Small metalworking shops, maintenance crews and school workshops need to cut steel bar and tube to length without a floor-standing machine. They want a benchtop horizontal metal band saw that one person loads, starts and watches, and that feeds itself through the cut without hand pressure. Feed must be adjustable for thin tube. Cutting is dry, about two hours a day, indoors, among chips and dust. Long bars rest on roller stands, so they must stay in line when a mitre is cut. After a power cut the saw must not restart by itself. It is built to EN ISO 16093 and EN 60204-1.

It bolts to our existing stand, which grips a base 272 mm wide with two M6 bolts a side, 137 and 268 mm from the vise end and 16 mm above the rim.

The maker is a general machine builder with sheet and press work, machining, grinding and gear cutting; foundries, moulders, heat treaters, coaters and trade suppliers are within reach.

| Target | Value |
|---|---|
| Yearly volume | 2,000 |
| Square cut, round | 80 mm or more |
| Square cut, rectangular | 80 high x 100 wide or more |
| Mitre | 0 to 45°, one side; 55 mm round at 45° |
| Band, as stocked by dealers | 1300 x 13 x 0.65 mm |
| Band speeds | 20, 30, 50 m/min, within 10% |
| Squareness of cut | 1 mm over 80 mm |
| Mass | 50 kg at most (two-person lift) |
| Footprint, frame down, set square | 850 x 500 mm at most |
| Force to raise the frame | 80 N at most |
| Guarding | 12 mm test finger cannot touch the band outside the cutting gap |
| Supply | 220 V, single phase |
| Factory cost | 220 euros at most |

The designer's answer:

**What the cut asks of the saw**

1. *Loads.* A 450 W motor gives about 280 W at its shaft: 1.9 N·m at 1400 rpm. With a 20:1 gear at an assumed 60% efficiency, the drive wheel gets 1.9 x 57/56 x 20 x 0.6 = 23 N·m on the middle speed and 34 N·m on the slow one. At the band's radius of 67.8 mm that is 340 and 500 N of pull. I tension the band to 1600 N over both runs. Every piece between the two wheels must carry this.

**Fitting a 1300 band round an 80 mm bar**

2. *Wheel size.* Wheels of 135 mm at 437 mm centres give 2 x 437 + π x 135.65 = 1300 mm. Larger wheels would be kinder to the band, but 180 mm wheels leave only 366 mm between centres. The space between jaw and retracted front guide then falls from 133 to 62 mm, and a 100 mm bar no longer fits.

3. *Wheels lean 45°.* With flat-lying wheels the return run would cross the vise at bar height. With upright wheels the band would have to twist 90° in the 75 mm between rear wheel and guide. At 45° the twist is halved, and the return run lies 96 mm above the cut. Two roller guides turn the band upright. Each has four side bearings on two posts, one of them eccentric by 0.5 mm to set the grip, and one bearing behind the band.

4. *The bow swivels, not the vise.* A swivelling vise would turn a long bar off its roller stands. The bow turns on a 14 mm pin and is clamped at a radius of 250 mm by an M10 screw. The band runs toward the fixed jaw, so the cutting pull goes into that jaw.

**One frame for band, gears and pivot**

5. *Bow.* It is one sand casting in grey iron with 5 mm walls, and the gearbox, worm housing and pivot lug are cast on. A welded frame would need a separate gearbox and more machining, which the cost limit does not allow. A die for a 650 mm aluminium casting is hard to pay back at 2,000 a year, and iron also supplies the feed weight. Castings get 1.5° of draft or more on nearly all walls, 3 mm of stock on large machined faces and 2 mm on small ones.

6. *Two supports at the pivot.* The lug alone is 18 mm wide. A 4 mm S355 stay carries the bow's top wall on the shaft's far end, 153 mm away between middles. Its edge has teeth in which a pawl holds the bow at 21°, 32° or 43°.

**Letting weight do the feeding**

7. *Feed.* A hydraulic cylinder feeds smoothly but costs too much here. The bow sinks by its weight. A torsion spring of 5 mm wire takes part of it, at 206,000 x 5⁴ / (64 x 23 x 8.4) = 10.4 N·m per radian, or 0.18 N·m a degree. A screw winds it up to 20° further: 3.6 N·m, or 13 N less feed at the middle of an 80 mm bar. Two laminate washers under disc springs add a steady drag of about 5 N·m.

**From 1400 rpm to three band speeds**

8. *Drive.* The wheel turns at 47 to 117 rpm. Spur gears would need more than one stage; one worm mesh gives 20:1 and lets the motor lie along the bow. Stepped pulleys of 45/67, 56/57 and 70/42 mm do the rest. The worm is case-hardened 16MnCr5. The bronze wheel is bought throated and hobbed from a gear maker.

9. *Drive wheel bearings.* The band pulls 23 mm outside the 6204, and the 6202 sits 25.5 mm further in. The 6204 carries 1600 x 48.5 / 25.5 = 3.0 kN. With its 12.7 kN rating that gives some 10,000 hours at 117 rpm, counting band pull alone.

**Keeping the band tight and on its wheels**

10. *Idler.* It runs on a 12 mm C45 axle in a block that tilts 1.5° either way inside a slide. The axle bends to 1600 x 16 / 171 = 150 MPa at the block. An M10 knob draws the slide, which has 10 mm to slacken and 3 mm to take up.

**Holding the bar**

11. *Vise.* A Tr16x4 screw on a thrust bearing opens the jaw to 168 mm. A clamping force of 2500 N needs 2500 x 7 x tan 13.9° = 4.3 N·m, about 105 N at the 41 mm grip radius. The thread's 5.2° lead locks itself.

**How the pieces are made**

- Bed, jaws, plates, slide and guide parts: sand-cast iron, milled. Wheels: cast and turned. Hand wheel: gravity die-cast aluminium.
- Base, belt pan and belt cover: drawn DC01. The base is a 2.5 mm tray, which saves mass against a casting.
- Blade cover, shields, stay and small plates: laser cut, bent where needed.
- Shafts, posts, pulleys and spacers: turned; bearing seats ground. Springs: wound from spring wire. Clamp lever: cold headed. Plain rings and blocks: sawn from tube or flat bar.
- Switch box and lid: moulded ABS V0. Gasket and wiper: die-cut nitrile.
- Bought: motor, no-volt switch, fuse, cord, band, belt, worm wheel, bearings, seals, knobs, chain and fasteners.

**Order of assembly**

1. Build the vise; bolt it and the swivel track to the base; add scale, swivel plate, pin and clamp.
2. Press the output seal into the bow; fit output shaft, cap, second bearing and worm wheel. Screw the worm into mesh; close the gearbox.
3. Fit slide, strips, tension knob, idler, stay and drive wheel.
4. Fit guides with the front shield, then band, rear shield and blade cover.
5. Fit motor plate, wired motor, belt pan, pulleys, belt and cover.
6. Lay spring, sleeve and collar between the ears, lower the bow over them and slide the pivot shaft through. Add disc springs, nut, pawl and feed screw.
7. Fill with oil, square the band, set the stops, test the earth and make a trial cut.

**Check against the brief**

- Volume: the processes suit 2,000 a year.
- Square cut: met. 90 mm round, or 90 x 120; the cover passes 2 mm above that block at its far edge.
- Mitre: met. 0 to 45°; 65 mm round at 45°.
- Band: met, with a path of 1300 mm.
- Speeds: met, at 20.0, 29.3 and 49.7 m/min.
- Feed: adjustable, but only by 13 N. The force left on thin tube has still to be worked out from the bow's weight, spring and drag; if it is too high, the spring must be stiffer.
- Duty: the bearings of wheels, guides and gearbox are sealed against dust. At full load the gearbox turns 40% of 280 W, some 110 W, into heat. Its oil temperature over two hours is to be measured, and the box ribbed if it runs too hot.
- Squareness: to be tested; the eccentrics and guide heads are adjustable.
- Mass: met, 42 kg.
- Footprint: met, 766 x 452 mm from tension knob to base end and over the length-stop rod.
- Stand: met; the base is 272 mm wide with 7 mm holes at the given places.
- Lifting force: to be tested; estimated at 62 N at the nose.
- Guarding: to be tested. Beside the pivot ear a ball of 8 or 9 mm can still reach the band, so a child's finger might. Before release the blade cover must close in on the ear until neither ball reaches the band, and still clear the ear over the bow's whole swing.
- End of cut: missed. Only the operator stops the motor, so the band runs on beside a hand that reaches for the offcut. Before release the bow must be made to switch the motor off once the bar is cut through, at some extra cost. A limit switch in the feed of the no-volt switch's coil would do it; where the bow trips it, and how its leads reach the switch box, has still to be worked out. The model has neither change yet: its blade cover still leaves the gap beside the pivot ear, and nothing on its bow switches the motor off.
- Supply: met. The switch coil is fed from behind the motor's thermal protector, so neither a power cut nor an overload ends in a restart. This and the two standards are to be tested.
- Cost: not costed. One bow casting, no hydraulics and plain friction drag serve it, but every piece must be priced before release.

**Trade-offs still open**

- The band bends to 206,000 x 0.65 / 135.65 = 990 MPa at each wheel, so its life will be limited. A trial must show how many cuts it lasts; if too few, the wheels must grow into the spare cutting width.
- At full torque on the slow speed the band needs a friction of about 0.21 on its wheel, and may slip. If it does, it needs more than 1600 N of tension, and the axle and bearings a new sum.
- At twice rated motor torque a one-tooth estimate puts the worm wheel's roots above the bronze's limit. Load sharing may cover it, but no sum shows that yet. If the roots still exceed the limit with the load shared, the wheel needs a larger module; either way this needs a test.
- The drag takes proportionally more of the feed on thin tube.

design.py (build123d, millimetres) builds the pieces and their assembly, and ends with product, the parts list, where each made piece names the folder of its shop programs. Its other words: bodies: what moves as one, the first standing still; joins: how the copies of a body hold; joints: a tree, each at 0 in the pose drawn; after: joints that move first; stops: copies that meet at the end of a range; couples: gears, screws, belts and cables; followers: pushed along until they touch; springs: their two ends; cables: drawn only; order: each copy with the way it comes from, and how far; show: about six seconds of the product at work; stands: false if it is held, hung or bolted down; mounted: what a wall, door or bench holds; along: threaded on before the wire is fixed; carries: the load of its use; yearly: how many are made in a year; spec: the ratings, loads, sizes and flows of such a product; drives: what moves each axis; tools: tool points with their payload; harnesses: wires and cables with their ends, holds and runs, cut to length; fills: oil, gas, sand, potting or vacuum in a vessel, not drawn. Part 1 of 5:

FILE: design.py
"""Benchtop horizontal metal band saw, 90 mm, with a swivelling bow."""

from math import acos, asin, atan, atan2, copysign, cos, degrees, hypot, pi, radians, sin, sqrt, tan

from build123d import *


X, Y, Z = Vector(1, 0, 0), Vector(0, 1, 0), Vector(0, 0, 1)
CUT = Mode.SUBTRACT

# ---------------------------------------------------------------- castings
DRAFT, BLEND = 1.5, 3
STOCK, LEAN_STOCK, SPOT = 3, 2, 1.5  # on large and small faces that are machined, and the depth of a spot face
SPOT_D = {8: 18, 10: 22}

# ---------------------------------------------------------------- base
BASE_L, BASE_W, BASE_H, BASE_T = 562, 272, 36, 2.5
BASE_CORNER, BASE_EDGE = 10, 6.5
BASE_Z = 59  # the chain hangs this far below the base; other heights count from the base's rim
STAND_HOLE, STAND_BOLT_X, STAND_BOLT_Z = 7, (137, 268), 16
HANG_HOLE, HANG_AT, DRAIN_HOLE, DRAIN_AT = 3, (379, 0, 10), 5, [(75, 60), (388, 252)]
CHAIN_Y, CHAIN_Z, CHAIN_OFF = 14, 19, 6.5
LINK_WIRE, LINK_R, LINK_STRAIGHT, LINK_KINK = 3.6, 5.6, 13.4, 40
LINK_PITCH = LINK_STRAIGHT + 2 * LINK_R - LINK_WIRE

# ---------------------------------------------------------------- vise: x as the base, y from its middle, z from the base's top
VISE_Y = 125
BED_X, BED_HALF, BED_H, BED_TOP, BED_WALL = 3, 57, 48, 14, 7
BED_SLOT, BED_SLOT_X = 18, (31, 230)
BED_FOOT_H = 12
BED_BOLTS = [(x, y) for x in (38, 180) for y in (-71, 71)]
JAW_X, JAW_HALF, JAW_H, JAW_T, JAW_DROP = 240, 82, 48, 18, 29
JAW_TIP, JAW_HEEL = 8.5, 10  # it is a wedge above the bed; the bevel on its heel clears the swivel's boss
JAW_HOLE, JAW_HOLE_Y, JAW_HOLE_Z = 7, (-41, 41), 25
JAW_BOLT, JAW_BOLT_Y, JAW_BOLT_DROP, JAW_BOLT_DEPTH = 10, (-38, 38), 11, 21
HATCH, HATCH_DEPTH = 16, {-45: 0.5, 45: 0.6}
OPENING = 113
SLIDER_HALF, SLIDER_L, SLIDER_H, SLIDER_BOLT, SLIDER_BOSS, SLIDER_SEAT = 45, 47, 46, 29, 16, 26
NUT_HALF, NUT_NOSE, NUT_TONGUE, NUT_SHOULDER, NUT_TAP = 14, 28, (-12, 18), -BED_TOP - 0.15, 22  # its nose reaches under the jaw's face
SCREW_Z, SCREW_D, SCREW_LEAD, JOURNAL_D = 22, 16, 4, 12  # Tr16x4 left-hand
SCREW_ROOT, SCREW_RELIEF, SCREW_NECK = 11.5, (-36, -29), 11.2
NUT_BORE, NUT_ROOT, NUT_MOUTH, NUT_CONE = 12, 16.5, 17, 60  # the long cone leaves no feather on the thread's first turn
TRAPEZOID = (SCREW_LEAD, SCREW_D - SCREW_LEAD / 2, 15, 0.05)  # lead, pitch diameter, flank angle and play a flank
THRUST_X, BOSS_X, HUB_X, HUB_L, HUB_SCREW_Z = 17, -2, -5, 27, 9
THRUST_D, THRUST_B, THRUST_RING, THRUST_ROOF = 26, 9, 2.5, SCREW_Z + 15  # bearing 51101 takes the clamping force
WAVE_WASHER = (13, 24, 0.5)  # DIN 137, takes up the screw's end play
SCREW_FLAT, SCREW_FLAT_L = JOURNAL_D / 2 - 1, 12
HAND_D, HAND_RIM, HAND_REACH, GRIP_R, GRIP_Z, HAND_TURN = 100, 13, 41, 41, 50, -18
ROD_X, ROD_Y, ROD_Z, ROD_D, ROD_L, ROD_IN, ROD_THREAD = 226, 1 - JAW_HALF, 34, 10, 240, 16, 28
STOP_Y, STOP_T, STOP_ARM, STOP_R, STOP_BORE, STOP_SCREW = -210, 14, 60, 11, ROD_D + 0.1, 35
VISE_BACK = JAW_X - OPENING - SLIDER_BOLT + NUT_TONGUE[0] - BED_SLOT_X[0]

# ---------------------------------------------------------------- swivel: from its axis, on the base's top
SWIVEL_X, SWIVEL_Y, MITRE = 266, 37, 45
TRACK_T, TRACK_FIELD, TRACK_X, TRACK_Y, TRACK_LUG = 9, 7.5, (99, 280), (-17, 226), (-32, -24)
PLATE_TOP, PLATE_NOSE, PLATE_L, PLATE_W, PLATE_SOLE_X = 17, 22, 288, 139, 27
SWIVEL_PIN_D, SWIVEL_PIN_FLATS, SWIVEL_BOSS = 14, 17, 21
SWIVEL_PIN_L, SWIVEL_THREAD, CLAMP_THREAD = 40, 16, 18
TRACK_SCREWS = [(215, 5), (250, 200), (148, 160)]
CLAMP_R, CLAMP_AT, CLAMP_TURN, CLAMP_HOLE, CLAMP_HEAD, CLAMP_L, CLAMP_SEAT = 250, 6, 120, 10.2, 18, 34, 19
CLAMP_NUT, CLAMP_NECK = (30, 20, 8), (13, BASE_T - 0.5)
LEVER_AT, LEVER_Z, LEVER_L, LEVER_D, LEVER_HOLE, LEVER_BALL = -62, 14, 45, 7, 7.2, 12  # short enough to pass under the belt cover of the raised bow
LEVER_PEEN = (10, 2)  # a tommy bar: it slides through the screw's head to pass the ear, and this head keeps it in
LEVER_TRAVEL = LEVER_L - (CLAMP_HEAD + sqrt(LEVER_BALL**2 - LEVER_HOLE**2)) / 2
SWIVEL_HOLE, BASE_SLOT = 10.2, (CLAMP_R, CLAMP_AT - 3, MITRE + 6, 14)  # radius, start, sweep and width
SCALE_R, SCALE_W, SCALE_T, SCALE_AT = 166, 14, 1, 2
SCALE_SEAT, SCALE_SEAT_W, SCALE_ARC = TRACK_FIELD - SPOT, SCALE_W + 2, (-1, MITRE + 2)  # milled in one set-up with the land
SCALE_TICKS = [(a, SCALE_R - 5, SCALE_R + (1 if a % 5 else 5)) for a in range(MITRE + 1)]
TRACK_SLOT = (CLAMP_R, CLAMP_AT - 1, MITRE + 1 - degrees(0.5 / CLAMP_R), 11)
TRACK_LAND = (CLAMP_R, 1, CLAMP_AT + MITRE - 1, 24)
POINTER_R = (109, 128)
SQUARE_STOP, SQUARE_STOP_TIP = (180, 11.5), STOCK * tan(radians(DRAFT)) - PLATE_NOSE
REST_BOLT = (37, 25)
NEAR_EAR, FAR_EAR, EAR_R, EAR_LEDGE = (-9, 9), (112, 129), 16, PLATE_TOP + 1

# ---------------------------------------------------------------- bow, level: x along the band from the pivot, y as the base, z from the pivot
PIVOT_X, PIVOT_Z, PIVOT_D = 474, 91, 16
WALL_Y, LUG_Y, CREASE_Z, LEAN = 8, 26, 41, 45
PIVOT_JOURNAL, PIVOT_END, PIVOT_TAP, LUG_BORE = PIVOT_D - 0.05, SWIVEL_Y + FAR_EAR[1], 16, 14
FRICTION_D, FRICTION_T = (PIVOT_D + 0.1, 2 * EAR_R), SWIVEL_Y + NEAR_EAR[0] - LUG_Y  # their drag of 5 N m steadies the feed
STAY_T, STAY_EYE, STAY_SHOULDER, STAY_EDGE = 4, 20, 100, 9  # the stay carries the bow's top wall on the pivot's far end
STAY_Y = (PIVOT_END + FRICTION_T, PIVOT_END + FRICTION_T + STAY_T)
END_WASHER, WIDE_WASHER = (6.6, 22, 4), (8.4, 24, 2)  # the second is ISO 7093
DISC_D, DISC_T, DISC_H, DISCS = (8.2, 16), 0.9, 1.05, 3  # DIN 2093 A 16, pressed down from 1.25; in series they put 790 N on the friction washers
STACK_Y = (STAY_Y[1] + WIDE_WASHER[2], STAY_Y[1] + WIDE_WASHER[2] + DISCS * DISC_H)
PIVOT_SEATS, PIVOT_THREAD = [(LUG_BORE - 0.02, LUG_Y), (PIVOT_JOURNAL, STAY_Y[1] - 0.5)], 12  # it slides into the lug, and the pivot bolt clamps its shoulder there
RAISED, BOW_DOWN, BOW_UP = 32, -1.3, 55
HEEL_X, HEEL_T, HEEL_Z, REST_Z, LUG_SPOT = 12, 22, (20, 32), 40, 36
COIL_WIRE, COIL_R, COIL_PITCH, COIL_Y, COIL_LEG, COIL_TANG, COIL_LEAN = 5, 11.5, 5.2, 98.5, 76, 26, 9
SLEEVE_D, SLEEVE_WALL, SLEEVE_Y, COLLAR_Y = 20, 1.8, (46, 95.5), (145, 148.5)  # at both sides of the coils, which grow as they wind
COIL_TURNS, COIL_KNEE, COIL_FREE = 8.5 - (RAISED - COIL_LEAN) / 360, 7.5, -28  # the feed screw winds it up to 20 degrees tighter
TANG_SLOT = (hypot(COIL_R, COIL_TANG), degrees(atan2(COIL_TANG, -COIL_R)) - 15, 20, 6)  # backed off, the spring is slack under the fully raised bow
FEED_SCREW, FEED_SCREW_L, FEED_TAP, FEED_SEAT_Z = (-25, FAR_EAR[0] + 7, COIL_TANG + 0.5), 25, 18, (-12, 45)  # in the far ear, behind the spring's tang

# hold-up catch: a pawl on the far ear, whose tail's weight keeps its nose in the teeth of the stay
RATCHET_R, RATCHET_HOLDS, TOOTH_BACK, TOOTH_LAND = (31, 35), (RAISED - 11, RAISED, RAISED + 11), 9.5, 2  # root and tip; the rest are degrees
CATCH_AT, CATCH_L, CATCH_T, CATCH_HUB, CATCH_TAIL, CATCH_LIFT = -55, 34, 6, 11, 42, 12  # it turns on the tangent to the teeth
CATCH_SCREW = (8, 11, (16, 3.8), (10, 10))  # DIN 923 M8: thread, its length, head and shoulder
CATCH_PLAY, CATCH_PIN = 0.3, CATCH_SCREW[3][0]
CATCH_SINK = CATCH_SCREW[3][1] - CATCH_T - CATCH_PLAY  # the shoulder stands in the ear, and takes the load off the thread

# ---------------------------------------------------------------- bow, on its face: u along the band, v up from the crease, w outward
WALL, DEPTH, BRIDGE_DEPTH, BRIDGE_FLARE = 5, 52, 47, 18
FACE_TOP, FACE_NOSE, FACE_REAR = 142, -623, 7
RIM_TOP, RIM_LOW, RIM_NOSE, RIM_REAR, BOW_EDGE = 171, -49, -638, 10, 10
THROAT_FRONT, THROAT_FLARE, THROAT_REAR, THROAT_TOP, THROAT_SWEEP, NOTCH_U, NOTCH_V = -448, 13, -172, 103, 10, -149, 37
REAR_FLARE = 3  # at 45 degrees, the rim clears stock 70 high
RIB_T, RIB_DEPTH, BRIDGE_RIBS = 6, 24, (-350, -280)
KNEE_V, KNEE_DEPTH = THROAT_TOP + WALL, 28  # two ribs carry the bridge's inner wall on past the throat's corners, against the band's pull
SKIN_W, BOW_PARTING = -1, -DEPTH - STOCK  # the cast face lies below the machined seats
DRIVE_U, WHEEL_SPAN, WHEEL_V, WHEEL_D, LIP_D = -93, 437, 60, 135, 140
IDLER_U = DRIVE_U - WHEEL_SPAN
DRIVE_RIB_U = DRIVE_U + 8
BAND_W, BAND_T, BAND_MID, TOOTH = 13, 0.65, -44, 25.4 / 14
BAND_V = WHEEL_V - (WHEEL_D + BAND_T) / 2
RIM_W, LIP_W = (-48.5, -35), -37.3
WHEEL_PARTING = LIP_W - LEAN_STOCK - 0.5
COVER_T, COVER_RELIEF, BRIDGE_SCREW, TAIL_SCREW = 1, 2, (BRIDGE_RIBS[1], 150), (0, 108)
HEM_U, HEM_KNEE, HEM_L, HEM_PLAY = (-434, -185), 127, 12, 0.4  # the cover's edge folds round the return run's teeth and laps the bridge's wall
NIP_AT, NIP_R, NIP_SPAN, NIP_H, NIP_BEVEL = 203, 71.5, (-3, 16), 20, (4.5, 7.5)  # a flange of the cover closes the rear guide's notch round the drive wheel
FENCE_U, FENCE_SPAN, FENCE_H, FENCE_BEVEL, EAR_NOTCH = -24, (-18, 4), 20, (6, 16), (-11, 12)  # another stands between the pivot's ear and the drive wheel
COVER_SCREWS, COVER_KNOBS = [(-530, -34), (-134, -34)], [(-530, 150), (-140, 150)]
COVER_BOSS_D, COVER_BOSS_W = (15, 26), -27
BRACKET_U, BRACKET_DOWN = (-66, -14), 42  # the stay's screws in the top wall
STAY_U, STAY_SEAT = (BRACKET_U[0] - STAY_EDGE, BRACKET_U[1] + STAY_EDGE), WALL + 1
STAY_PAD_U, STAY_CUT_U, STAY_NOTCH_V = (STAY_U[0] - 1, STAY_U[1] + 1), (STAY_U[0] - 5, STAY_U[1] + 5), 156  # a milled pad inside that wall
TOP_FLARE = degrees(atan((RIM_TOP - FACE_TOP) / DEPTH))
TIE_KNOB, SIDE_HOLES, TOP_HOLE, REAR_HOLE = (-502, -1), [(-87, 12), (-66, 12)], (-370, BRACKET_DOWN), (RIM_REAR, 132, -33)
KNOB_STUD, TIE_BOSS = 10, (12, WALL + 3)  # the tie knob's stud also reaches through a link of the chain

# tensioner, from the idler's axis
SLIDE_HALF, SLIDE_X, SLIDE_TOP, SLIDE_TRAVEL, SLIDE_LUG = 13, (-48, 30), 14, 10, -62
SLIDE_TAKE_UP = 3  # beyond the place for a band of 1300
PAD_H, STRIP_T, STRIP_X, STRIP_Y = 4, 5, (-54, 48), (9, 27)
STRIP_BOLT_X, STRIP_BOLT_Y, WAY_CORNER = (-40, 34), 20, 4.5
PAD_FACE = ((FACE_NOSE, THROAT_FRONT), (0, FACE_TOP), (PAD_H, PAD_H + 2 * STOCK))
TRACKING_X, TILT_PIN, TILT_W = -34, (18, -20), (-28, -12)
TENSION_W, TENSION_STUD, NOSE_BOSS, NOSE_SPOT, NOSE_BORE = -19, 60, (-634, -614), 30, 10.2
IDLER_BEARINGS, IDLER_B, IDLER_SEAT, IDLER_BORE = (-48, -38), 8, 27.98, 24  # bearing 6001 in an N7 seat
IDLER_HUB, AXLE_D, AXLE_IN, AXLE_TAP = (IDLER_BEARINGS[0], IDLER_BEARINGS[1] + IDLER_B), 12, 11.5, 11
AXLE_COLLAR = 16
AXLE_SEATS = [(AXLE_D - 0.01, IDLER_HUB[1]), (AXLE_COLLAR, TILT_W[0]), (AXLE_D + 0.03, TILT_W[0] + AXLE_IN)]
SLIDE_SHOULDER, SLIDE_FORK, SLIDE_PLAY, TILT_HALF, TILT_PIN_D = -7.5, 7, 0.05, 12, 6
TILT_X = (TRACKING_X - 7, TILT_PIN[0] - 7, TILT_PIN[0] + 8)  # tail, shoulder and tongue's end
POCKET_HALF, POCKET_WALL, FORK_END = TILT_HALF + 2.5, 5, SLIDE_X[1] + 6  # the tilt block lies between two walls that tie the slide's lug to its fork
TRACKING_HOLE = 10  # the tracking screw leans in it as the block tilts
SLIDE_SPRING_D, SLIDE_SPRING_WIRE, SLIDE_SPRING_FREE, SLIDE_SPRING_L = 15, 1.5, 40, IDLER_U + SLIDE_LUG - NOSE_BOSS[1]

# guides, from the band's middle between the side rollers; x points to the cut
FRONT_GUIDE_U, REAR_GUIDE_U = -369.5, -183
HEAD_X, HEAD_HALF, HEAD_Z = (-31, 15.5), 18, (7, 23.5)
EYE_X, EYE_Z, EYE_D, EYE_T, ARM_EYE_T = -20, 40.5, 28, 13, 24
EYE_LEDGE, HEAD_SLOT, HEAD_SLOT_X = HEAD_Z[1] + 0.5, 5.6, -2
ROLLER_BORE, ROLLER_D, ROLLER_Z, POST_D, THROW = 5, 16, (-4, 1), 7, 0.5
POST_END, POST_THREAD, POST_SHOULDER, POST_TOP, POST_SLOT = ROLLER_Z[0] - 6, 7, ROLLER_Z[1] + 5, HEAD_Z[1] + 1, (1.2, 1.5)
ROLLER_Y = (ROLLER_D + BAND_T) / 2
BACK_ROLLER = (7, (ROLLER_D + BAND_W) / 2)
ROLLER_B, ROLLER_SHIM = 5, (ROLLER_BORE + 0.05, 8, 0.25)  # one on each side of a back roller's inner ring keeps its outer ring off the head
POST_PLAY = 0.04
POST_SCREW_Y, POST_SCREW_Z = (POST_D - POST_PLAY) / 2 + 6, 19.5
ARM_V, ARM_T, ARM_END, ARM_TRAVEL, ARM_KNOB_U = (-1, 23), 13, -550, (-13, 50), -458
ARM_MID, TONGUE, TONGUE_H, ARM_WAY, ARM_STUD = sum(ARM_V) / 2, 14, 2.5, 3, 28
REAR_BOLT_U, BRACKET_H, BRACKET_END = -134, 10, 68
SHIELD_T, SHIELD_TAP, SHIELD_SCREWS = 1, 6, [(-27, 11), (-19, 11)]
APRON_SCREWS = [(-27, 11), (-17, 11)]
WIPER_T, WIPER_HALF, WIPER_Z, WIPER_SLIT, WIPER_SCREWS = 4, HEAD_HALF, (-19, 25), 1, [(-13, 18.5), (13, 18.5)]
WIPER_SLEEVE = (3.2, 5, 3.5)  # takes the screw's load off the rubber

# gearbox
BOX_U, BOX_V, BOX_H, BOX_CORNER, GASKET_T, LID_T = (-145, -46), (29, 111), 51, 5, 2, 4
LID_INSET, LID_SPACER = 7, (5.3, 8, 1.6)  # the lid is drawn down on four rings, and squeezes the gasket by a fifth
LID_SCREWS = [(u, v) for u in (BOX_U[0] + LID_INSET, BOX_U[1] - LID_INSET) for v in (BOX_V[0] + LID_INSET, BOX_V[1] - LID_INSET)]
PORT_D, PORT_PITCH, PORT_SPOT, PORT_TAP, PORT_PAD = 10, 1, 16, 12, 4  # oil ports M10x1, on cast pads
FILLER_AT, LEVEL_AT, OIL_DRAIN_AT = (-116, 36), (60, 41), (53, 10)  # u and w on the box's top wall; v and w on its rear wall
OIL_PLUG, PLUG_RING = (14, 3, 8), (10.2, 13.5, 1)  # DIN 908: collar, its height and thread; sealing ring DIN 7603
MODULE, TEETH, WORM_D, WORM_W, WORM_L = 2, 20, 20, 24, 32  # the module is the worm's axial one
GEAR_FACE, GEAR_RIM, GEAR_HUB, GEAR_HUB_D, GEAR_PLAY = 15, 46, (11, 43), 27, 0.1
GEAR_D, WORM_LEAD = MODULE * TEETH, pi * MODULE
GEAR_CENTRES, GEAR_THROAT = (GEAR_D + WORM_D) / 2, WORM_D / 2 - MODULE
WORM_V = WHEEL_V + GEAR_CENTRES
SHAFT_D, SEAT_D, BEARING_B, SEAL_D, SEAL_B = 15, 35, 11, 26, 7  # bearing 6202, seal 15 x 26 x 7
WHEEL_BORE, WHEEL_SEAT, WHEEL_B, WHEEL_COLLAR = 20, 47, 14, 26  # bearing 6204 takes the band's pull and locates the shaft; seal 20 x 35 x 7
K6, H7, END_PLAY = 0.01, 0.01, 0.1  # the turning inner rings are pressed on, and the outer rings slide in
OUTPUT_BEARINGS, OUTPUT_SEAL, BATH_FLOOR, HUB_END = (-28, -1), -8.5, 2, -47.5
WHEEL_SHIM, WHEEL_WASHER = (WHEEL_BORE + 0.1, 28, 1), (30, 3.5)  # an M6 screw clamps hub, shim and inner ring to the collar
OUTPUT_END, OUTPUT_CLIPS, BATH_BOSS = HUB_END + 0.5, (GEAR_HUB[0] - 1, GEAR_HUB[1]), (23, OUTPUT_BEARINGS[1] + BEARING_B)
OUTPUT_COLLAR, DRIVE_HUB = (OUTPUT_BEARINGS[0] + WHEEL_B, OUTPUT_SEAL - 1.5), (HUB_END, OUTPUT_BEARINGS[0] - WHEEL_SHIM[2])
WHEEL_KEY_L, GEAR_KEY_L, COLLAR_D = 18, 28, 19
OUTPUT_KEY_SEATS = [(WHEEL_BORE, OUTPUT_END + WHEEL_KEY_L / 2 - 2, WHEEL_KEY_L + 4), (SHAFT_D, sum(GEAR_HUB) / 2, GEAR_KEY_L)]  # shaft, middle and length; the first is open
WORM_ROOT, WORM_TIP, WORM_FORM = WORM_D - 2.4 * MODULE, WORM_D + 2 * MODULE, (WORM_LEAD, WORM_D, 20, 0.08)
WORM_NECK_D, WORM_NECK = 14.6, (DRIVE_U + WORM_L / 2, DRIVE_U + WORM_L / 2 + 10)
OUTPUT_SEATS = [(WHEEL_BORE - 0.01, OUTPUT_BEARINGS[0]), (WHEEL_BORE + K6, OUTPUT_COLLAR[0]), (WHEEL_COLLAR, OUTPUT_COLLAR[1]), (WHEEL_BORE, OUTPUT_BEARINGS[1]),
                (SHAFT_D + K6, OUTPUT_CLIPS[0]), (SHAFT_D - 0.01, OUTPUT_CLIPS[1] + 4)]  # diameter and end of each step
WORM_BEARINGS, WORM_BOSS_D, WORM_BOSS_END, CAP_T, CAP_R = (-64, -8), 52, 8, 6, 22
INNER_BOSS_R, INNER_BOSS_U = 22, WORM_BEARINGS[0] - 4  # it stands in the bath, and holds the first bearing close to the mesh
WORM_SPACER = WORM_BEARINGS[1] - WORM_BEARINGS[0] - BEARING_B
WORM_SLEEVE = (30, 34, WORM_SPACER - 0.3)  # it pushes the leading outer ring down the bore, and is too short to preload the pair
OUTPUT_CAP_D, OUTPUT_CAP_T, OUTPUT_CAP_R, OUTPUT_SPOT = (43, 70), 3, 29, 74
WORM_FACE, WORM_WAY = ((WORM_BOSS_END, 20), (WORM_V - 35, WORM_V + 35), (-4, BOX_H + 10)), 8
CAP_CORD, CAP_GROOVE_D, CAP_GROOVE = 1.5, 32.6, (-3.2, -1.2)  # O-ring 32 x 1.5 on the worm cap's spigot
CAP_TAP, LID_TAP, COVER_TAP, KNOB_TAP, WHEEL_TAP = 11, 8, 9, 12, 14  # depths of threads

# belt drive
MOTOR_V, MOTOR_W, MOTOR_U = 228, 75, 8
PULLEY_U, PULLEY_BORE, STEP_W, PULLEY_KEY, PULLEY_KEY_L = 22, 14, 13, 20, 14
WORM_SEATS = [(COLLAR_D, WORM_BEARINGS[0]), (SHAFT_D + K6, PULLEY_U), (PULLEY_BORE - 0.02, PULLEY_U + 3 * STEP_W - 1)]
MOTOR_STEPS, WORM_STEPS, STEP = (45, 56, 70), (67, 57, 42), 1  # datum diameters of Z grooves, for 20, 29 and 50 m/min
GROOVE, PULLEY_TAP_R = (2, -7), 19  # rim and root from the datum; where the set screw's thread begins
BELT_SPAN = hypot(MOTOR_V - WORM_V, MOTOR_W - WORM_W)
BELT_SLANT = degrees(atan2(MOTOR_W - WORM_W, MOTOR_V - WORM_V))
GUARD_R, GUARD_T, GUARD_PLAY, GUARD_SCREW = (52, 46), 1, 0.2, (71, 35)
PAN_FORM, CAP_FORM = (GUARD_T + GUARD_PLAY, 43, 0, 5), (0, 22, 62, 3.5)  # inset, rim, floor and edge radius
PAN_WORM_HOLE, PAN_MOTOR_SLOT = 24, 22
PAN_STEP, PAN_STEP_Z, PAN_STEP_R = 3.5, 17, 3.5  # a shoulder that carries the cover
GUARD_SPAN = BELT_SPAN + 7  # the motor's pulley has room over its whole travel
GUARD_TAPER = degrees(asin((GUARD_R[0] - GUARD_R[1]) / GUARD_SPAN))

# motor: x along v, y along w, z along u from its drive-end face
MOTOR_D, MOTOR_L, FRAME_L, SHIELD_RIM = 129, 175, 134, 9
SHELL_BORE, ROTOR_BEARING, ROTOR_BEARING_Z = 126, (17, 40, 12), 1  # bearing 6203
STACK_L, STATOR_BORE, AIR_GAP, STATOR_SLOTS, END_TURNS = 50, 67, 0.3, 24, 26
FAN_D, FAN_Z, FAN_BORE, FAN_BLADES = 116, (-166, -142), 15, 8
COWL_D, COWL_L, COWL_T, COWL_CREASE, COWL_EDGE, COWL_NOTCH, COWL_SCREW_Z = 140, 68, 0.8, (62, 50), 20, (38, -126), -116
GRID_CELLS, GRID_PITCH, GRID_HOLE = 10, 8, 5.5
TIE_ROD_R, TIE_ROD_AT, TIE_ROD_SINK, TIE_ROD_L, VENT = 59, -12, 1.5, 130, (47, 23, 44, 9)
HOOD_AT, HOOD_TOP, HOOD_HALF, HOOD_Z, HOOD_SCREW_AT, HOOD_TAB = 4.5, 104, 22.5, (-117, -10), 26, 3
CAPACITOR_D, CAPACITOR_L = HOOD_TOP - COWL_T - MOTOR_D / 2, 68  # 12 uF, 450 V
FOOT_T, FOOT_X, FOOT_Z, FOOT_SKIRT = 2.5, (-66, 72), (-117, 5), 5
FOOT_GUIDES, FOOT_BOLTS = ([(x, z) for z in (-101, -11)] for x in (-48, 56))  # in the slots of IEC 71 feet, 112 x 90; only the outer pair is slackened
GUIDE_HEAD, GUIDE_SHOULDER, GUIDE_THREAD = (13, 3.1), (8, 3), 9  # DIN 923 M6: the foot's inner edge slides under these heads
GUIDE_SPOT = (10, GUIDE_SHOULDER[1] - FOOT_T - 0.1)
FOOT_MID, THUMB_DROP, THUMB_TIP, THUMB_THREAD = -56, 9, 58, 28
MOTOR_TRAVEL = (-8, 10)  # in to shift the belt, out to tighten it
TAB_X, TAB_THREAD = FOOT_X[1] + 4, 7.5  # a nut is welded behind the tab
MOUNT_T, MOUNT_U, MOUNT_SCREWS = 8, (-126, 8), [(u, 130) for u in (-110, -60, -10)]
MOUNT_V, MOUNT_CRANK = (MOUNT_SCREWS[0][1] - 11 - MOTOR_V, FOOT_X[1] + 8), (FACE_TOP + 1 - MOTOR_V, FACE_TOP + 11 - MOTOR_V)
BOW_SEATS = [((ARM_END - 4, THROAT_FRONT - 2), (-5, 24)), ((NOTCH_U + 3, REAR_BOLT_U + 20), (-5, 23)),
             ((MOUNT_U[0], FACE_REAR - 5), (119, 140))]  # of guide arm, guide bracket and motor plate
ARM_LEDGE = (-492, 2)  # ahead of it, the arm's seat stands back from the crease
BOND_Z, BOND_AT, BOND_WINDOW = -70, (-8, -4), ((-72, -26), (-18, 10))  # the earth lead from the shell to the plate
MOUNT_LEAN = (THUMB_DROP - 2.5) * tan(radians(DRAFT))

# switch box: x along u, y up, z out from the motor's shell
CASE_W, CASE_H, CASE_D, CASE_T, CASE_U, CASE_UP, CASE_DRAFT = 78, 87, 45, 3, -52, 5, 1
CASE_SKIRT, CASE_SINK = 16, 1.5
CASE_PAD, CASE_POST, CASE_PILOT, CASE_BLEND = CASE_T + 1, 7, 9, 0.8
CASE_SCREWS = [(x, y + CASE_UP) for x in (-34, 34) for y in (-38.5, 38.5)]
CASE_FIX_X, EARTH_AT, LEADS_AT, PAD_RISE = (-26, 26), (-9, 7), (7, -7), 2
SWITCH_Z, BUTTON_X, BUTTON_TRAVEL, GLAND_AT, GLAND_L = 23, 12, 3, (-12, 27), 42
BUTTON_HALF, STOP_H, START_H, SWITCH_WELL, SWITCH_WELL_Z, SWITCH_SKIN = 9, 10, 6, ((-23, 23), (-12, 12), 2), 5, 0.6
SWITCH_DEEP, TAB_L, SWITCH_TABS = 22, 8, {"L in": (-17, -6), "N in": (-6, -6), "coil": (-5, 6), "L out": (6, 6), "N out": (17, 6)}
FUSE_D, FUSE_L, FUSE_AT, FUSE_Z, FUSE_BASE, FUSE_TABS = 5.2, 20, (14, -23, 7), 8.6, 3, {"fuse in": 14, "fuse out": -14}
CORD_D, PLUG_AT = 6.3, (678, 240)

# ---------------------------------------------------------------- standard parts
PITCH = {3: 0.5, 4: 0.7, 5: 0.8, 6: 1, 8: 1.25, 10: 1.5, 12: 1.75}
CORE = {3: 2.5, 4: 3.3, 5: 4.2, 6: 5, 8: 6.8, 10: 8.5}
CLEAR = {3: 3.4, 4: 4.5, 5: 5.5, 6: 6.6, 8: 9, 10: 11}
COUNTERSINK = 2.24  # ISO 10642, in diameters
FLATS = {5: 8, 6: 10, 8: 13, 10: 16, 12: 18}
HEAD_H = {8: 5.3, 10: 6.4}
NUT_H = {5: 4.7, 6: 5.2, 8: 6.8, 10: 8.4, 12: 10.8}
WASHERS = {3: (3.2, 7, 0.5), 4: (4.3, 8, 0.8), 5: (5.3, 10, 1), 6: (6.4, 12, 1.6), 8: (8.4, 16, 1.6), 10: (10.5, 20, 2), 12: (13, 24, 2.5)}
WASHER_T = {d: sizes[2] for d, sizes in WASHERS.items()}
CONTACT_WASHER = (8.2, 16, 1.4)  # NF E 25-511 Z, locks an M8 bolt
CLINCH = {4: (5.4, 7.9, 2)}  # a clinch nut's hole, body and height
LEAD_IN, PIN_GRIP = 0.6, 0.014  # a seat's chamfer, and a pressed pin's interference
CENTRE_HOLE = 4  # across its 60 degree cone
CLIP_D, CLIP_W = 14.3, 1.1  # groove for DIN 471
KEY_W, KEY_SINK, KEY_RISE = {14: 5, 15: 5, 20: 6}, {14: 3, 15: 3, 20: 3.5}, {14: 2.3, 15: 2.3, 20: 2.8}  # DIN 6885, by the shaft


def aim(at, way, across=None):
    """The place at a point whose z axis points along way."""
    way = Vector(way).normalized()
    return Plane(at, across or (Y.cross(way) if abs(way.Y) < 0.9 else way.cross(Z) * way.Y), way).location


def polar(r, angle, z=0):
    return Vector(r * cos(radians(angle)), r * sin(radians(angle)), z)


def point(frame, x=0, y=0, z=0):
    return (frame * Pos(x, y, z)).position


def way_of(frame, way=Z):
    return point(frame, *way) - frame.position


# ---------------------------------------------------------------- frames of the modules
BASE = Pos(0, 0, BASE_Z)
VISE = BASE * Pos(0, VISE_Y, BASE_H)
LEAD = VISE * Pos(0, 0, SCREW_Z) * Rot(HAND_TURN, 0, 0) * aim((0, 0, 0), -X, -Z)
SWIVEL = BASE * Pos(SWIVEL_X, SWIVEL_Y, BASE_H)
CLAMP = SWIVEL * Pos(polar(CLAMP_R, CLAMP_AT))
BOW = BASE * Pos(PIVOT_X, 0, PIVOT_Z) * Rot(0, RAISED, 0)
SLANT = Pos(0, WALL_Y, CREASE_Z) * Rot(LEAN, 0, 0)
LEVEL = SLANT.inverse()
FACE = BOW * SLANT
TOP_WALL = Pos(0, FACE_TOP, 0) * Rot(TOP_FLARE - 90, 0, 0)
WALL_HOLES = [(6, LEVEL * aim((TIE_KNOB[0], WALL_Y, TIE_KNOB[1]), -Y)), *[(3, LEVEL * aim((u, WALL_Y, z), -Y)) for u, z in SIDE_HOLES],
              *[(CLEAR[5], TOP_WALL * Pos(u, BRACKET_DOWN)) for u in BRACKET_U], (4, TOP_WALL * Pos(TOP_HOLE)), (5, aim(REAR_HOLE, X))]  # the first is tapped
OIL_PORTS = [aim((FILLER_AT[0], BOX_V[1] + PORT_PAD - SPOT, FILLER_AT[1]), Y), *[aim((BOX_U[1] + PORT_PAD - SPOT, *at), X) for at in (LEVEL_AT, OIL_DRAIN_AT)]]
BAND_Y, BAND_Z = tuple(point(SLANT, 0, BAND_V, BAND_MID))[1:]
EYE_AT = tuple(point(LEVEL, 0, BAND_Y, BAND_Z + EYE_Z))[1:]
FRONT_GUIDE = BOW * Pos(FRONT_GUIDE_U, BAND_Y, BAND_Z)
REAR_GUIDE = BOW * Pos(REAR_GUIDE_U, BAND_Y, BAND_Z) * Rot(0, 0, 180)
GUIDES = (FRONT_GUIDE, REAR_GUIDE)
DRIVE = FACE * Pos(DRIVE_U, WHEEL_V, 0)
IDLER = FACE * Pos(IDLER_U, WHEEL_V, 0)
WORM = FACE * aim((0, WORM_V, WORM_W), X, Y)
GUARD = WORM * Pos(0, 0, WORM_BOSS_END + CAP_T) * Rot(0, 0, BELT_SLANT)
GUARD_SIDE = Rot(0, 0, -GUARD_TAPER) * aim((GUARD_SCREW[0], GUARD_R[0], GUARD_SCREW[1]), Y)
MOTOR = FACE * aim((MOTOR_U, MOTOR_V, MOTOR_W), X, Y)
ON_SHELL = aim(polar(MOTOR_D / 2, 180 - LEAN, CASE_U - MOTOR_U), polar(1, 180 - LEAN), Z)
CASE = MOTOR * ON_SHELL
CASE_ROOF = Pos(0, CASE_UP + CASE_H / 2, CASE_D) * Rot(-90 - CASE_DRAFT, 0, 0) * Pos(0, CASE_D - SWITCH_Z, 0)
CASE_SOLE = Pos(GLAND_AT[0], CASE_UP - CASE_H / 2, CASE_D) * Rot(90 + CASE_DRAFT, 0, 0) * Pos(0, GLAND_AT[1] - CASE_D, 0)
COWL_SCREWS = [aim(polar(MOTOR_D / 2, a, COWL_SCREW_Z), polar(1, a)) for a in range(-LEAN, 360 - LEAN, 90)]
HOOD_SCREWS = [aim(polar(MOTOR_D / 2, a, sum(HOOD_Z) / 2), polar(1, a), polar(side, a - 90)) for side in (-1, 1) for a in [HOOD_AT + side * HOOD_SCREW_AT]]
SHELL_EARTHS = [ON_SHELL * Pos(*EARTH_AT, PAD_RISE), aim((0, -MOTOR_D / 2, BOND_Z), -Y)]
SHELL_THREADS = [*COWL_SCREWS, *HOOD_SCREWS, *[ON_SHELL * Pos(x, 0) for x in CASE_FIX_X], *SHELL_EARTHS]
END_SHIELDS = [Rot(0, 0, TIE_ROD_AT), Pos(0, 0, -FRAME_L) * Rot(0, 0, TIE_ROD_AT) * Rot(180, 0, 0)]
TIE_RODS = [polar(TIE_ROD_R, TIE_ROD_AT + a) for a in range(0, 360, 90)]
CAP_SCREWS, OUTPUT_SCREWS = ([polar(r, a) for a in (90, 210, 330)] for r in (CAP_R, OUTPUT_CAP_R))
EAR_X, EAR_Z = PIVOT_X - SWIVEL_X, PIVOT_Z - BASE_H
CATCH_X, CATCH_Z, _ = polar(sum(RATCHET_R) / 2, CATCH_AT) + polar(CATCH_L, CATCH_AT + 90)
CATCH_SEAT = aim((EAR_X + CATCH_X, FAR_EAR[1], EAR_Z + CATCH_Z), Y, X)
FEED_SEAT = Pos(EAR_X, 0, EAR_Z) * aim(FEED_SCREW, -X)
PLATE_BOSSES = [(28, Vector(0, 0, SWIVEL_BOSS)), (20, Vector(*REST_BOLT, SWIVEL_BOSS)), (24, polar(CLAMP_R, CLAMP_AT, CLAMP_SEAT))]
REST_TOP = PIVOT_Z + REST_Z - (EAR_X - REST_BOLT[0]) * tan(radians(-BOW_DOWN))


# ---------------------------------------------------------------- features, for use inside BuildPart
def outline(*corners):
    """A sketch through corners (x, y) or (x, y, radius)."""
    area = sum(a[0] * b[1] - b[0] * a[1] for a, b in zip(corners, corners[1:] + corners[:1]))
    with BuildSketch(mode=Mode.PRIVATE) as sketch:
        Polygon(*[c[:2] for c in corners[:: 1 if area > 0 else -1]], align=None)
        for corner in corners:
            if len(corner) == 3 and corner[2]:
                fillet(sketch.vertices().sort_by_distance((*corner[:2], 0))[0], corner[2])
    return sketch.sketch


def symmetric(*half):
    """An outline that is mirrored in the x axis."""
    return outline(*half, *[(x, -y, *r) for x, y, *r in half[::-1]])


def oblong(xs, ys, r=0):
    return outline((xs[0], ys[0], r), (xs[1], ys[0], r), (xs[1], ys[1], r), (xs[0], ys[1], r))


def two_rounds(r0, r1, span):
    """A sketch round two circles on the x axis and their tangents."""
    a = 90 - degrees(asin((r0 - r1) / span))
    with BuildSketch(mode=Mode.PRIVATE) as sketch:
        with BuildLine():
            near = ThreePointArc(polar(r0, a), (-r0, 0), polar(r0, -a))
            far = ThreePointArc(X * span + polar(r1, -a), (span + r1, 0), X * span + polar(r1, a))
            Line(near @ 1, far @ 0)
            Line(far @ 1, near @ 0)
        make_face()
    return sketch.sketch


def slot(width, xs):
    return Pos(xs[0], 0) * two_rounds(width / 2, width / 2, xs[1] - xs[0])


def bolt_slot(travel):
    """Lets its piece travel along x on an M8 bolt at the origin."""
    return slot(8.5, (0.25 - travel[1], -0.25 - travel[0]))


def arc_slot(r, start, sweep_by, width):
    with BuildSketch(mode=Mode.PRIVATE) as sketch:
        with BuildLine(mode=Mode.PRIVATE):
            arc = CenterArc((0, 0), r, start, sweep_by)
        SlotArc(arc, width)
    return sketch.sketch


def prism(sketch, zs, mode=Mode.ADD, on=Location(), taper=0):
    """Extrudes a sketch from one height to another in the frame on."""
    extrude(on * Pos(0, 0, zs[0]) * sketch, abs(zs[1] - zs[0]), way_of(on) * (1 if zs[1] > zs[0] else -1), taper=taper, mode=mode)


ALONG_X = Plane.YZ.location  # sketches in y and z


def side_prism(sketch, ys, mode=Mode.ADD, on=Location()):
    """Extrudes a sketch in x and z along y."""
    prism(sketch, (-ys[1], -ys[0]), mode, on * Plane.XZ.location)


def rib(sketch, ys, on=Location()):
    """Extrudes a sketch in x and z along y; from ys at its top, both flanks widen by the draft."""
    box = sketch.bounding_box()
    lean = (box.size.Y + 2) * tan(radians(DRAFT))
    with BuildPart(mode=Mode.PRIVATE) as web:
        side_prism(sketch, (ys[0] - lean, ys[1] + lean), on=on)
        flanks = outline((ys[0] - lean, box.min.Y - 1), (ys[0], box.max.Y + 1), (ys[1], box.max.Y + 1), (ys[1] + lean, box.min.Y - 1))
        prism(flanks, (box.min.X - 1, box.max.X + 1), Mode.INTERSECT, on * ALONG_X)
    add(web.part)


def parted(sketch, zs, mode=Mode.ADD, on=Location()):
    """Extrudes a sketch from the parting zs[1] to the heights below and above it, with draft."""
    with BuildPart(mode=Mode.PRIVATE) as halves:
        for end in (zs[0], zs[2]):
            prism(sketch, (zs[1], end), on=on, taper=DRAFT)
    add(halves.part, mode=mode)


def sharp_edges(part, hollow):
    """The inside corners of a part, or its ridges."""
    normals = {}
    for face in part.faces():
        for edge in face.edges():
            normals.setdefault(edge, []).append(face.normal_at(edge @ 0.5))
    sharp = {edge: pair[0] - pair[1] for edge, pair in normals.items() if len(pair) == 2 and pair[0].dot(pair[1]) < 0.9}
    return ShapeList(edge for edge, across in sharp.items() if part.solid().is_inside(edge @ 0.5 + across * 0.05) == hollow)


def inside_corners(part):
    return sharp_edges(part, hollow=True)


def machined(at, way):
    """Takes off all stock beyond a face."""
    split(bisect_by=Plane(at, z_dir=way), keep=Keep.BOTTOM)


def block(xs, ys, zs, mode=Mode.ADD, on=Location()):
    with Locations(on * Pos(min(xs), min(ys), min(zs))):
        Box(*(abs(b - a) for a, b in (xs, ys, zs)), align=Align.MIN, mode=mode)


def boss(d, at, way, length, mode=Mode.ADD, on=Location(), tip=None):
    with Locations(on * aim(at, way)):
        if tip is None:
            Cylinder(d / 2, length, align=(Align.CENTER, Align.CENTER, Align.MIN), mode=mode)
        else:
            Cone(d / 2, tip / 2, length, align=(Align.CENTER, Align.CENTER, Align.MIN), mode=mode)


def bore(d, at, way, depth, on=Location(), tip=None):
    boss(d, at, way, depth, CUT, on, tip)


def tapped(d, at, way, depth, on=Location()):
    """A blind thread with its core hole three pitches deeper."""
    bore(d, at, way, depth, on)
    bore(CORE[d], at, way, depth + 3 * PITCH[d], on)


def seat(d, at, way, depth, on=Location()):
    """A bore with a lead-in for a bearing or seal."""
    bore(d, at, way, depth, on)
    bore(d + 2 * LEAD_IN, at, way, LEAD_IN, on, tip=d)


def countersunk(d, at, way, depth):
    bore(CLEAR[d], at, way, depth)
    bore(COUNTERSINK * d, at, way, 0.62 * d, tip=d)


def turned(*corners, mode=Mode.ADD):
    """Revolves corners (r, z) or (r, z, radius) about z."""
    revolve(Plane.XZ * outline(*corners), Axis.Z, mode=mode)


def stepped(start, *steps, lead=0.5):
    """A shaft along z of steps (diameter, end), chamfered at both ends."""
    corners, z = [], start
    for d, end in steps:
        corners, z = corners + [(d / 2, z), (d / 2, end)], end
    first, last = corners[0][0], corners[-1][0]
    turned((0, start), (first - lead, start), (first, start + lead), *corners[1:-1], (last, z - lead), (last - lead, z), (0, z))


def groove_width(d, lead, pitch_d, flank, play):
    """A thread's groove is this wide at its root diameter d."""
    return lead / 2 + 2 * play - abs(d - pitch_d) * tan(radians(flank))


def helical_groove(root, mouth, lead, pitch_d, flank, play, left=False):
    """One turn of a thread's groove between two diameters; it begins on the x axis."""
    narrow = groove_width(root, lead, pitch_d, flank, play) / 2
    wide = narrow + abs(mouth - root) / 2 * tan(radians(flank))
    with BuildPart(mode=Mode.PRIVATE) as groove:
        with BuildLine():
            Helix(lead, lead, pitch_d / 2, lefthand=left)
        sweep(Plane.XZ * symmetric((root / 2, narrow), (mouth / 2, wide)), is_frenet=True)
    return groove.part


def hexagon(flats, zs, mode=Mode.ADD):
    prism(outline(*[tuple(polar(flats / sqrt(3), a))[:2] for a in range(0, 360, 60)]), zs, mode)


def hex_head(flats, height, both_sides=True):
    corner = flats / sqrt(3) + 0.1
    under = [(flats / 2 - 0.1, 0), (corner, flats / 16)] if both_sides else [(corner, 0)]
    turned((0, 0), *under, (corner, height - flats / 16), (flats / 2 - 0.1, height), (0, height))
    hexagon(flats, (0, height), Mode.INTERSECT)


def key_place(d, z):
    return aim((d / 2 - KEY_SINK[d], 0, z), X, Z)


def key_outline(d, length):
    return slot(KEY_W[d], ((KEY_W[d] - length) / 2, (length - KEY_W[d]) / 2))


def key_seat(d, z, length):
    prism(key_outline(d, length), (0, KEY_W[d]), CUT, key_place(d, z))


def keyed_bore(d, zs):
    bore(d, (0, 0, zs[0]), Z, zs[1] - zs[0])
    block((0, d / 2 + KEY_RISE[d]), (-KEY_W[d] / 2, KEY_W[d] / 2), zs, CUT)


def shank(d, length):
    lead = min(0.12 * d, 0.6)
    turned((0, 0), (d / 2, 0), (d / 2, lead - length), (d / 2 - lead, -length), (0, -length))


# ---------------------------------------------------------------- bought: fasteners, bearings, seals, knobs
def make_cap_screw(d, length):
    head, key = {4: (7, 3), 5: (8.5, 4), 6: (10, 5), 8: (13, 6)}[d]
    with BuildPart() as screw:
        turned((0, 0), (head / 2, 0), (head / 2, 0.9 * d), (head / 2 - 0.1 * d, d), (0, d))
        hexagon(key, (0.45 * d, d), CUT)
        shank(d, length)
    return screw.part


def make_hex_bolt(d, length):
    with BuildPart() as bolt:
        hex_head(FLATS[d], HEAD_H[d])
        shank(d, length)
    return bolt.part


def make_pan_screw(d, length):
    head, high = {2.9: (5.5, 2.4), 3: (5.6, 2.4), 4: (8, 3.1), 5: (9.5, 3.7)}[d]
    with BuildPart() as screw:
        turned((0, 0), (head / 2, 0), (head / 2, high, 0.55 * high), (0, high))
        for turn in (0, 90):
            block((-0.26 * head, 0.26 * head), (-0.1 * d, 0.1 * d), (0.45 * high, high), CUT, Rot(0, 0, turn))
        shank(d, length)
    return screw.part


def make_flat_screw(d, length):
    with BuildPart() as screw:
        boss(COUNTERSINK * d, (0, 0, 0), -Z, 0.62 * d, tip=d)
        shank(d, length)
        hexagon(0.625 * d, (-0.44 * d, 0), CUT)
    return screw.part


def make_shoulder_screw(thread_d, thread_l, head_sizes, shoulder):
    """DIN 923; its shoulder stands on the origin."""
    (head, high), (d, length) = head_sizes, shoulder
    with BuildPart() as screw:
        turned((0, 0), (d / 2, 0), (d / 2, length), (head / 2, length), (head / 2, length + high, 0.8), (0, length + high))
        block((-head, head), (-0.8, 0.8), (length + high / 2, length + high), CUT)
        shank(thread_d, thread_l)
    return screw.part


def make_oil_plug():
    collar, high, length = OIL_PLUG
    with BuildPart() as plug:
        turned((0, 0), (collar / 2, 0), (collar / 2, high, 0.5), (0, high))
        shank(PORT_D, length)
        hexagon(5, (high - 5, high), CUT)
    return plug.part

def make_breather():
    """A hollow plug under a disc of sintered bronze."""
    flats, _, length = OIL_PLUG
    with BuildPart() as breather:
        hex_head(flats, 6, both_sides=False)
        turned((0, 6), (6, 6), (6, 8, 1.5), (0, 8))
        shank(PORT_D, length)
        bore(5, (0, 0, -length), Z, length + 6)
    return breather.part


def make_set_screw(d, length):
    with BuildPart() as screw:
        shank(d, length)
        hexagon(d / 2, (-d / 2, 0), CUT)
    return screw.part


def make_nut(d, collar=0):
    with BuildPart() as nut:
        hex_head(FLATS[d], NUT_H[d])
        if collar:
            boss(0.94 * FLATS[d], (0, 0, NUT_H[d]), Z, collar, tip=0.8 * FLATS[d])
        bore(d, (0, 0, 0), Z, NUT_H[d] + collar)
    return nut.part


def make_ring(inside, outside, length):
    """Washers, spacers, seals and coil springs."""
    with BuildPart() as ring:
        boss(outside, (0, 0, 0), Z, length)
        bore(inside, (0, 0, 0), Z, length)
    return ring.part


def make_inner_ring(d, outside, width):
    return make_ring(d, d + 0.32 * (outside - d), width)


def make_outer_ring(d, outside, width):
    return make_ring(d + 0.32 * (outside - d) + 0.1, outside, width)


def make_thrust_ring():
    """A thrust ball bearing's shaft washer, with the ring of balls on it."""
    with BuildPart() as ring:
        add(make_ring(JOURNAL_D, THRUST_D, THRUST_RING))
        add(make_ring(JOURNAL_D + 2, THRUST_D - 2, THRUST_B - THRUST_RING))
    return ring.part


def make_circlip():
    """DIN 471, for a shaft of 15."""
    with BuildPart() as clip:
        boss(18.4, (0.5, 0, 0), Z, 1)
        for y in (-2.6, 2.6):
            boss(4.2, (-8.6, y, 0), Z, 1)
            bore(1.7, (-8.8, y, 0), Z, 1)
        bore(14.3, (0, 0, 0), Z, 1)
        block((-12, 0), (-0.6, 0.6), (0, 1), CUT)
    return clip.part


def make_key(d, length, square_end=False):
    with BuildPart() as key:
        prism(key_outline(d, length), (0, KEY_W[d]))
        if square_end:
            block((-length / 2, 0), (-KEY_W[d] / 2, KEY_W[d] / 2), (0, KEY_W[d]))
    return key.part


def make_pin(d, length):
    with BuildPart() as pin:
        stepped(0, (d, length))
    return pin.part


def make_clinch_nut(d):
    hole, body, height = CLINCH[d]
    with BuildPart() as nut:
        turned((d / 2, -0.9), (hole / 2, -0.9), (hole / 2, 0), (body / 2, 0), (body / 2, height), (d / 2, height))
    return nut.part


def make_cap_ring():
    with BuildPart() as ring:
        Torus((CAP_GROOVE_D + SEAT_D) / 4, CAP_CORD / 2)
    return ring.part


def make_knob(d, lobes, flute_d, flute_depth, hub_d, hub_h, height, stud_d, stud_l, cap=0):
    """A star knob with a low dome and a steel stud; a seam runs round it under a cap of that height."""
    with BuildPart() as knob:
        with BuildSketch(Plane.XY.offset(hub_h)) as star:
            Circle(d / 2)
            with PolarLocations((d + flute_d) / 2 - flute_depth, lobes):
                Circle(flute_d / 2, mode=CUT)
            fillet(star.vertices(), d / 18)
        extrude(amount=height)
        with Locations(Pos(0, 0, height - 2 * d) * Rot(90, 0, 0)):
            Sphere(2 * d, mode=Mode.INTERSECT)
        fillet(knob.edges().filter_by(Axis.Z, reverse=True), d / 30)
        if cap:
            with BuildSketch(Plane.XY.offset(height - cap)):
                add(star.sketch_local)
                offset(star.sketch_local, -0.6, mode=CUT)
            extrude(amount=-0.8, mode=CUT)
        boss(hub_d, (0, 0, 0), Z, hub_h, tip=hub_d + 1)
        shank(stud_d, stud_l)
    return knob.part


def make_link(pin=0):
    """Hangs along -z from the inside of its upper bend."""
    with BuildPart() as link:
        with BuildLine(Plane.YZ) as path:
            top = LINK_WIRE / 2 - LINK_R
            upper = CenterArc((0, top), LINK_R, 0, 180)
            lower = CenterArc((0, top - LINK_STRAIGHT), LINK_R, 180, 180)
            Line(upper @ 1, lower @ 0)
            Line(lower @ 1, upper @ 0)
        with BuildSketch(Plane((0, LINK_R, top))):
            Circle(LINK_WIRE / 2)
        sweep(path=path.wire())
        if pin:
            boss(5, (0, 1 - LINK_R, -LINK_PITCH / 2), -Y, pin)
    return link.part


# ---------------------------------------------------------------- base and vise
def base_form(inset=0):
    with BuildPart(mode=Mode.PRIVATE) as form:
        prism(oblong((inset, BASE_L - inset), (inset, BASE_W - inset), BASE_CORNER - inset), (0, BASE_H - inset))
        fillet(form.edges().group_by(Axis.Z)[-1], BASE_EDGE - inset)
    return form.part


def make_base():
    vise, swivel = BASE.inverse() * VISE, BASE.inverse() * SWIVEL
    with BuildPart() as base:
        add(base_form())
        add(base_form(BASE_T), mode=CUT)
        for at in BED_BOLTS:
            bore(CLEAR[8], at, -Z, BASE_T, vise)
        for at in TRACK_SCREWS:
            bore(CLEAR[8], at, -Z, BASE_T, swivel)
        bore(SWIVEL_HOLE, (0, 0, 0), -Z, BASE_T, swivel)
        prism(arc_slot(*BASE_SLOT), (0, -BASE_T), CUT, swivel)
        for x in STAND_BOLT_X:
            bore(STAND_HOLE, (x, 0, STAND_BOLT_Z), Y, BASE_W)
        bore(HANG_HOLE, HANG_AT, Y, BASE_T)
        for at in DRAIN_AT:
            bore(DRAIN_HOLE, (*at, BASE_H), -Z, BASE_T)
        bore(CLEAR[5], (0, CHAIN_Y, CHAIN_Z), X, BASE_T)
    return base.part


def bed_slot():
    return oblong(BED_SLOT_X, (-BED_SLOT / 2, BED_SLOT / 2), 4.5)


def nut_way():
    """The underside of the bed's top, on which the nut's shoulders run; it is open under the fixed jaw."""
    return oblong((THRUST_X, JAW_X + 11), (-23, 23), 10.5)


def thrust_room():
    return oblong((THRUST_X, THRUST_X + THRUST_B + 10), (-12, 12), 6.5)


def vise_bed_pattern():
    sole, top = -STOCK, BED_H + STOCK
    with BuildPart(mode=Mode.PRIVATE) as bed:
        prism(symmetric((BED_X, BED_HALF, 3), (206, BED_HALF, 5), (216, JAW_HALF, 3), (JAW_X + STOCK, JAW_HALF, 2)), (top, sole), taper=-DRAFT)
        for x, y in BED_BOLTS:
            prism(oblong((x - 17, x + 15), sorted((0.7 * y, 1.18 * y)), 4), (sole, BED_FOOT_H), taper=2)
        rib(outline((-21.5, sole), (-20, SCREW_Z + 20, 19), (20, SCREW_Z + 20, 19), (21.5, sole)), (BOSS_X - LEAN_STOCK, BED_X + 2), Rot(0, 0, -90))
        fillet(inside_corners(bed.part), BLEND)
    return bed.part


def vise_bed_core():
    """The room under the top, and the arch in each side."""
    sole, ceiling, inner = -STOCK, BED_H - BED_TOP + 1, BED_HALF - BED_WALL + 1
    with BuildPart(mode=Mode.PRIVATE) as room:
        prism(symmetric((BED_X + BED_WALL, inner, 6), (216, inner, 6), (216, 26, 4), (233, 26, 6)), (sole, ceiling), taper=DRAFT)
        with BuildPart(mode=CUT):
            rib(outline((-15, -BED_H), (-13.5, 14 - SCREW_Z, 13), (13.5, 14 - SCREW_Z, 13), (15, -BED_H)), (BED_X, THRUST_X + LEAN_STOCK), Rot(180, 0, -90))
        fillet(room.edges(Select.NEW).filter_by_position(Axis.Z, sole, ceiling - 1), BLEND)
        fillet(room.edges().group_by(Axis.Z)[-1], 2.5)
        prism(oblong((THRUST_X + 9, BED_SLOT_X[1] - 5), (-16.5, 16.5), 7), (ceiling + 1, BED_H - BED_TOP - STOCK), CUT, taper=5)
        fillet(room.faces().sort_by(Axis.Z)[-1].inner_wires()[0].edges(), 2)
        side_prism(outline((69, sole), (80, 10, 5), (156, 10, 5), (162, sole)), (-70, 70))
    return room.part


def vise_bed_casting():
    with BuildPart() as bed:
        add(vise_bed_pattern())
        add(vise_bed_core(), mode=CUT)
    return bed.part
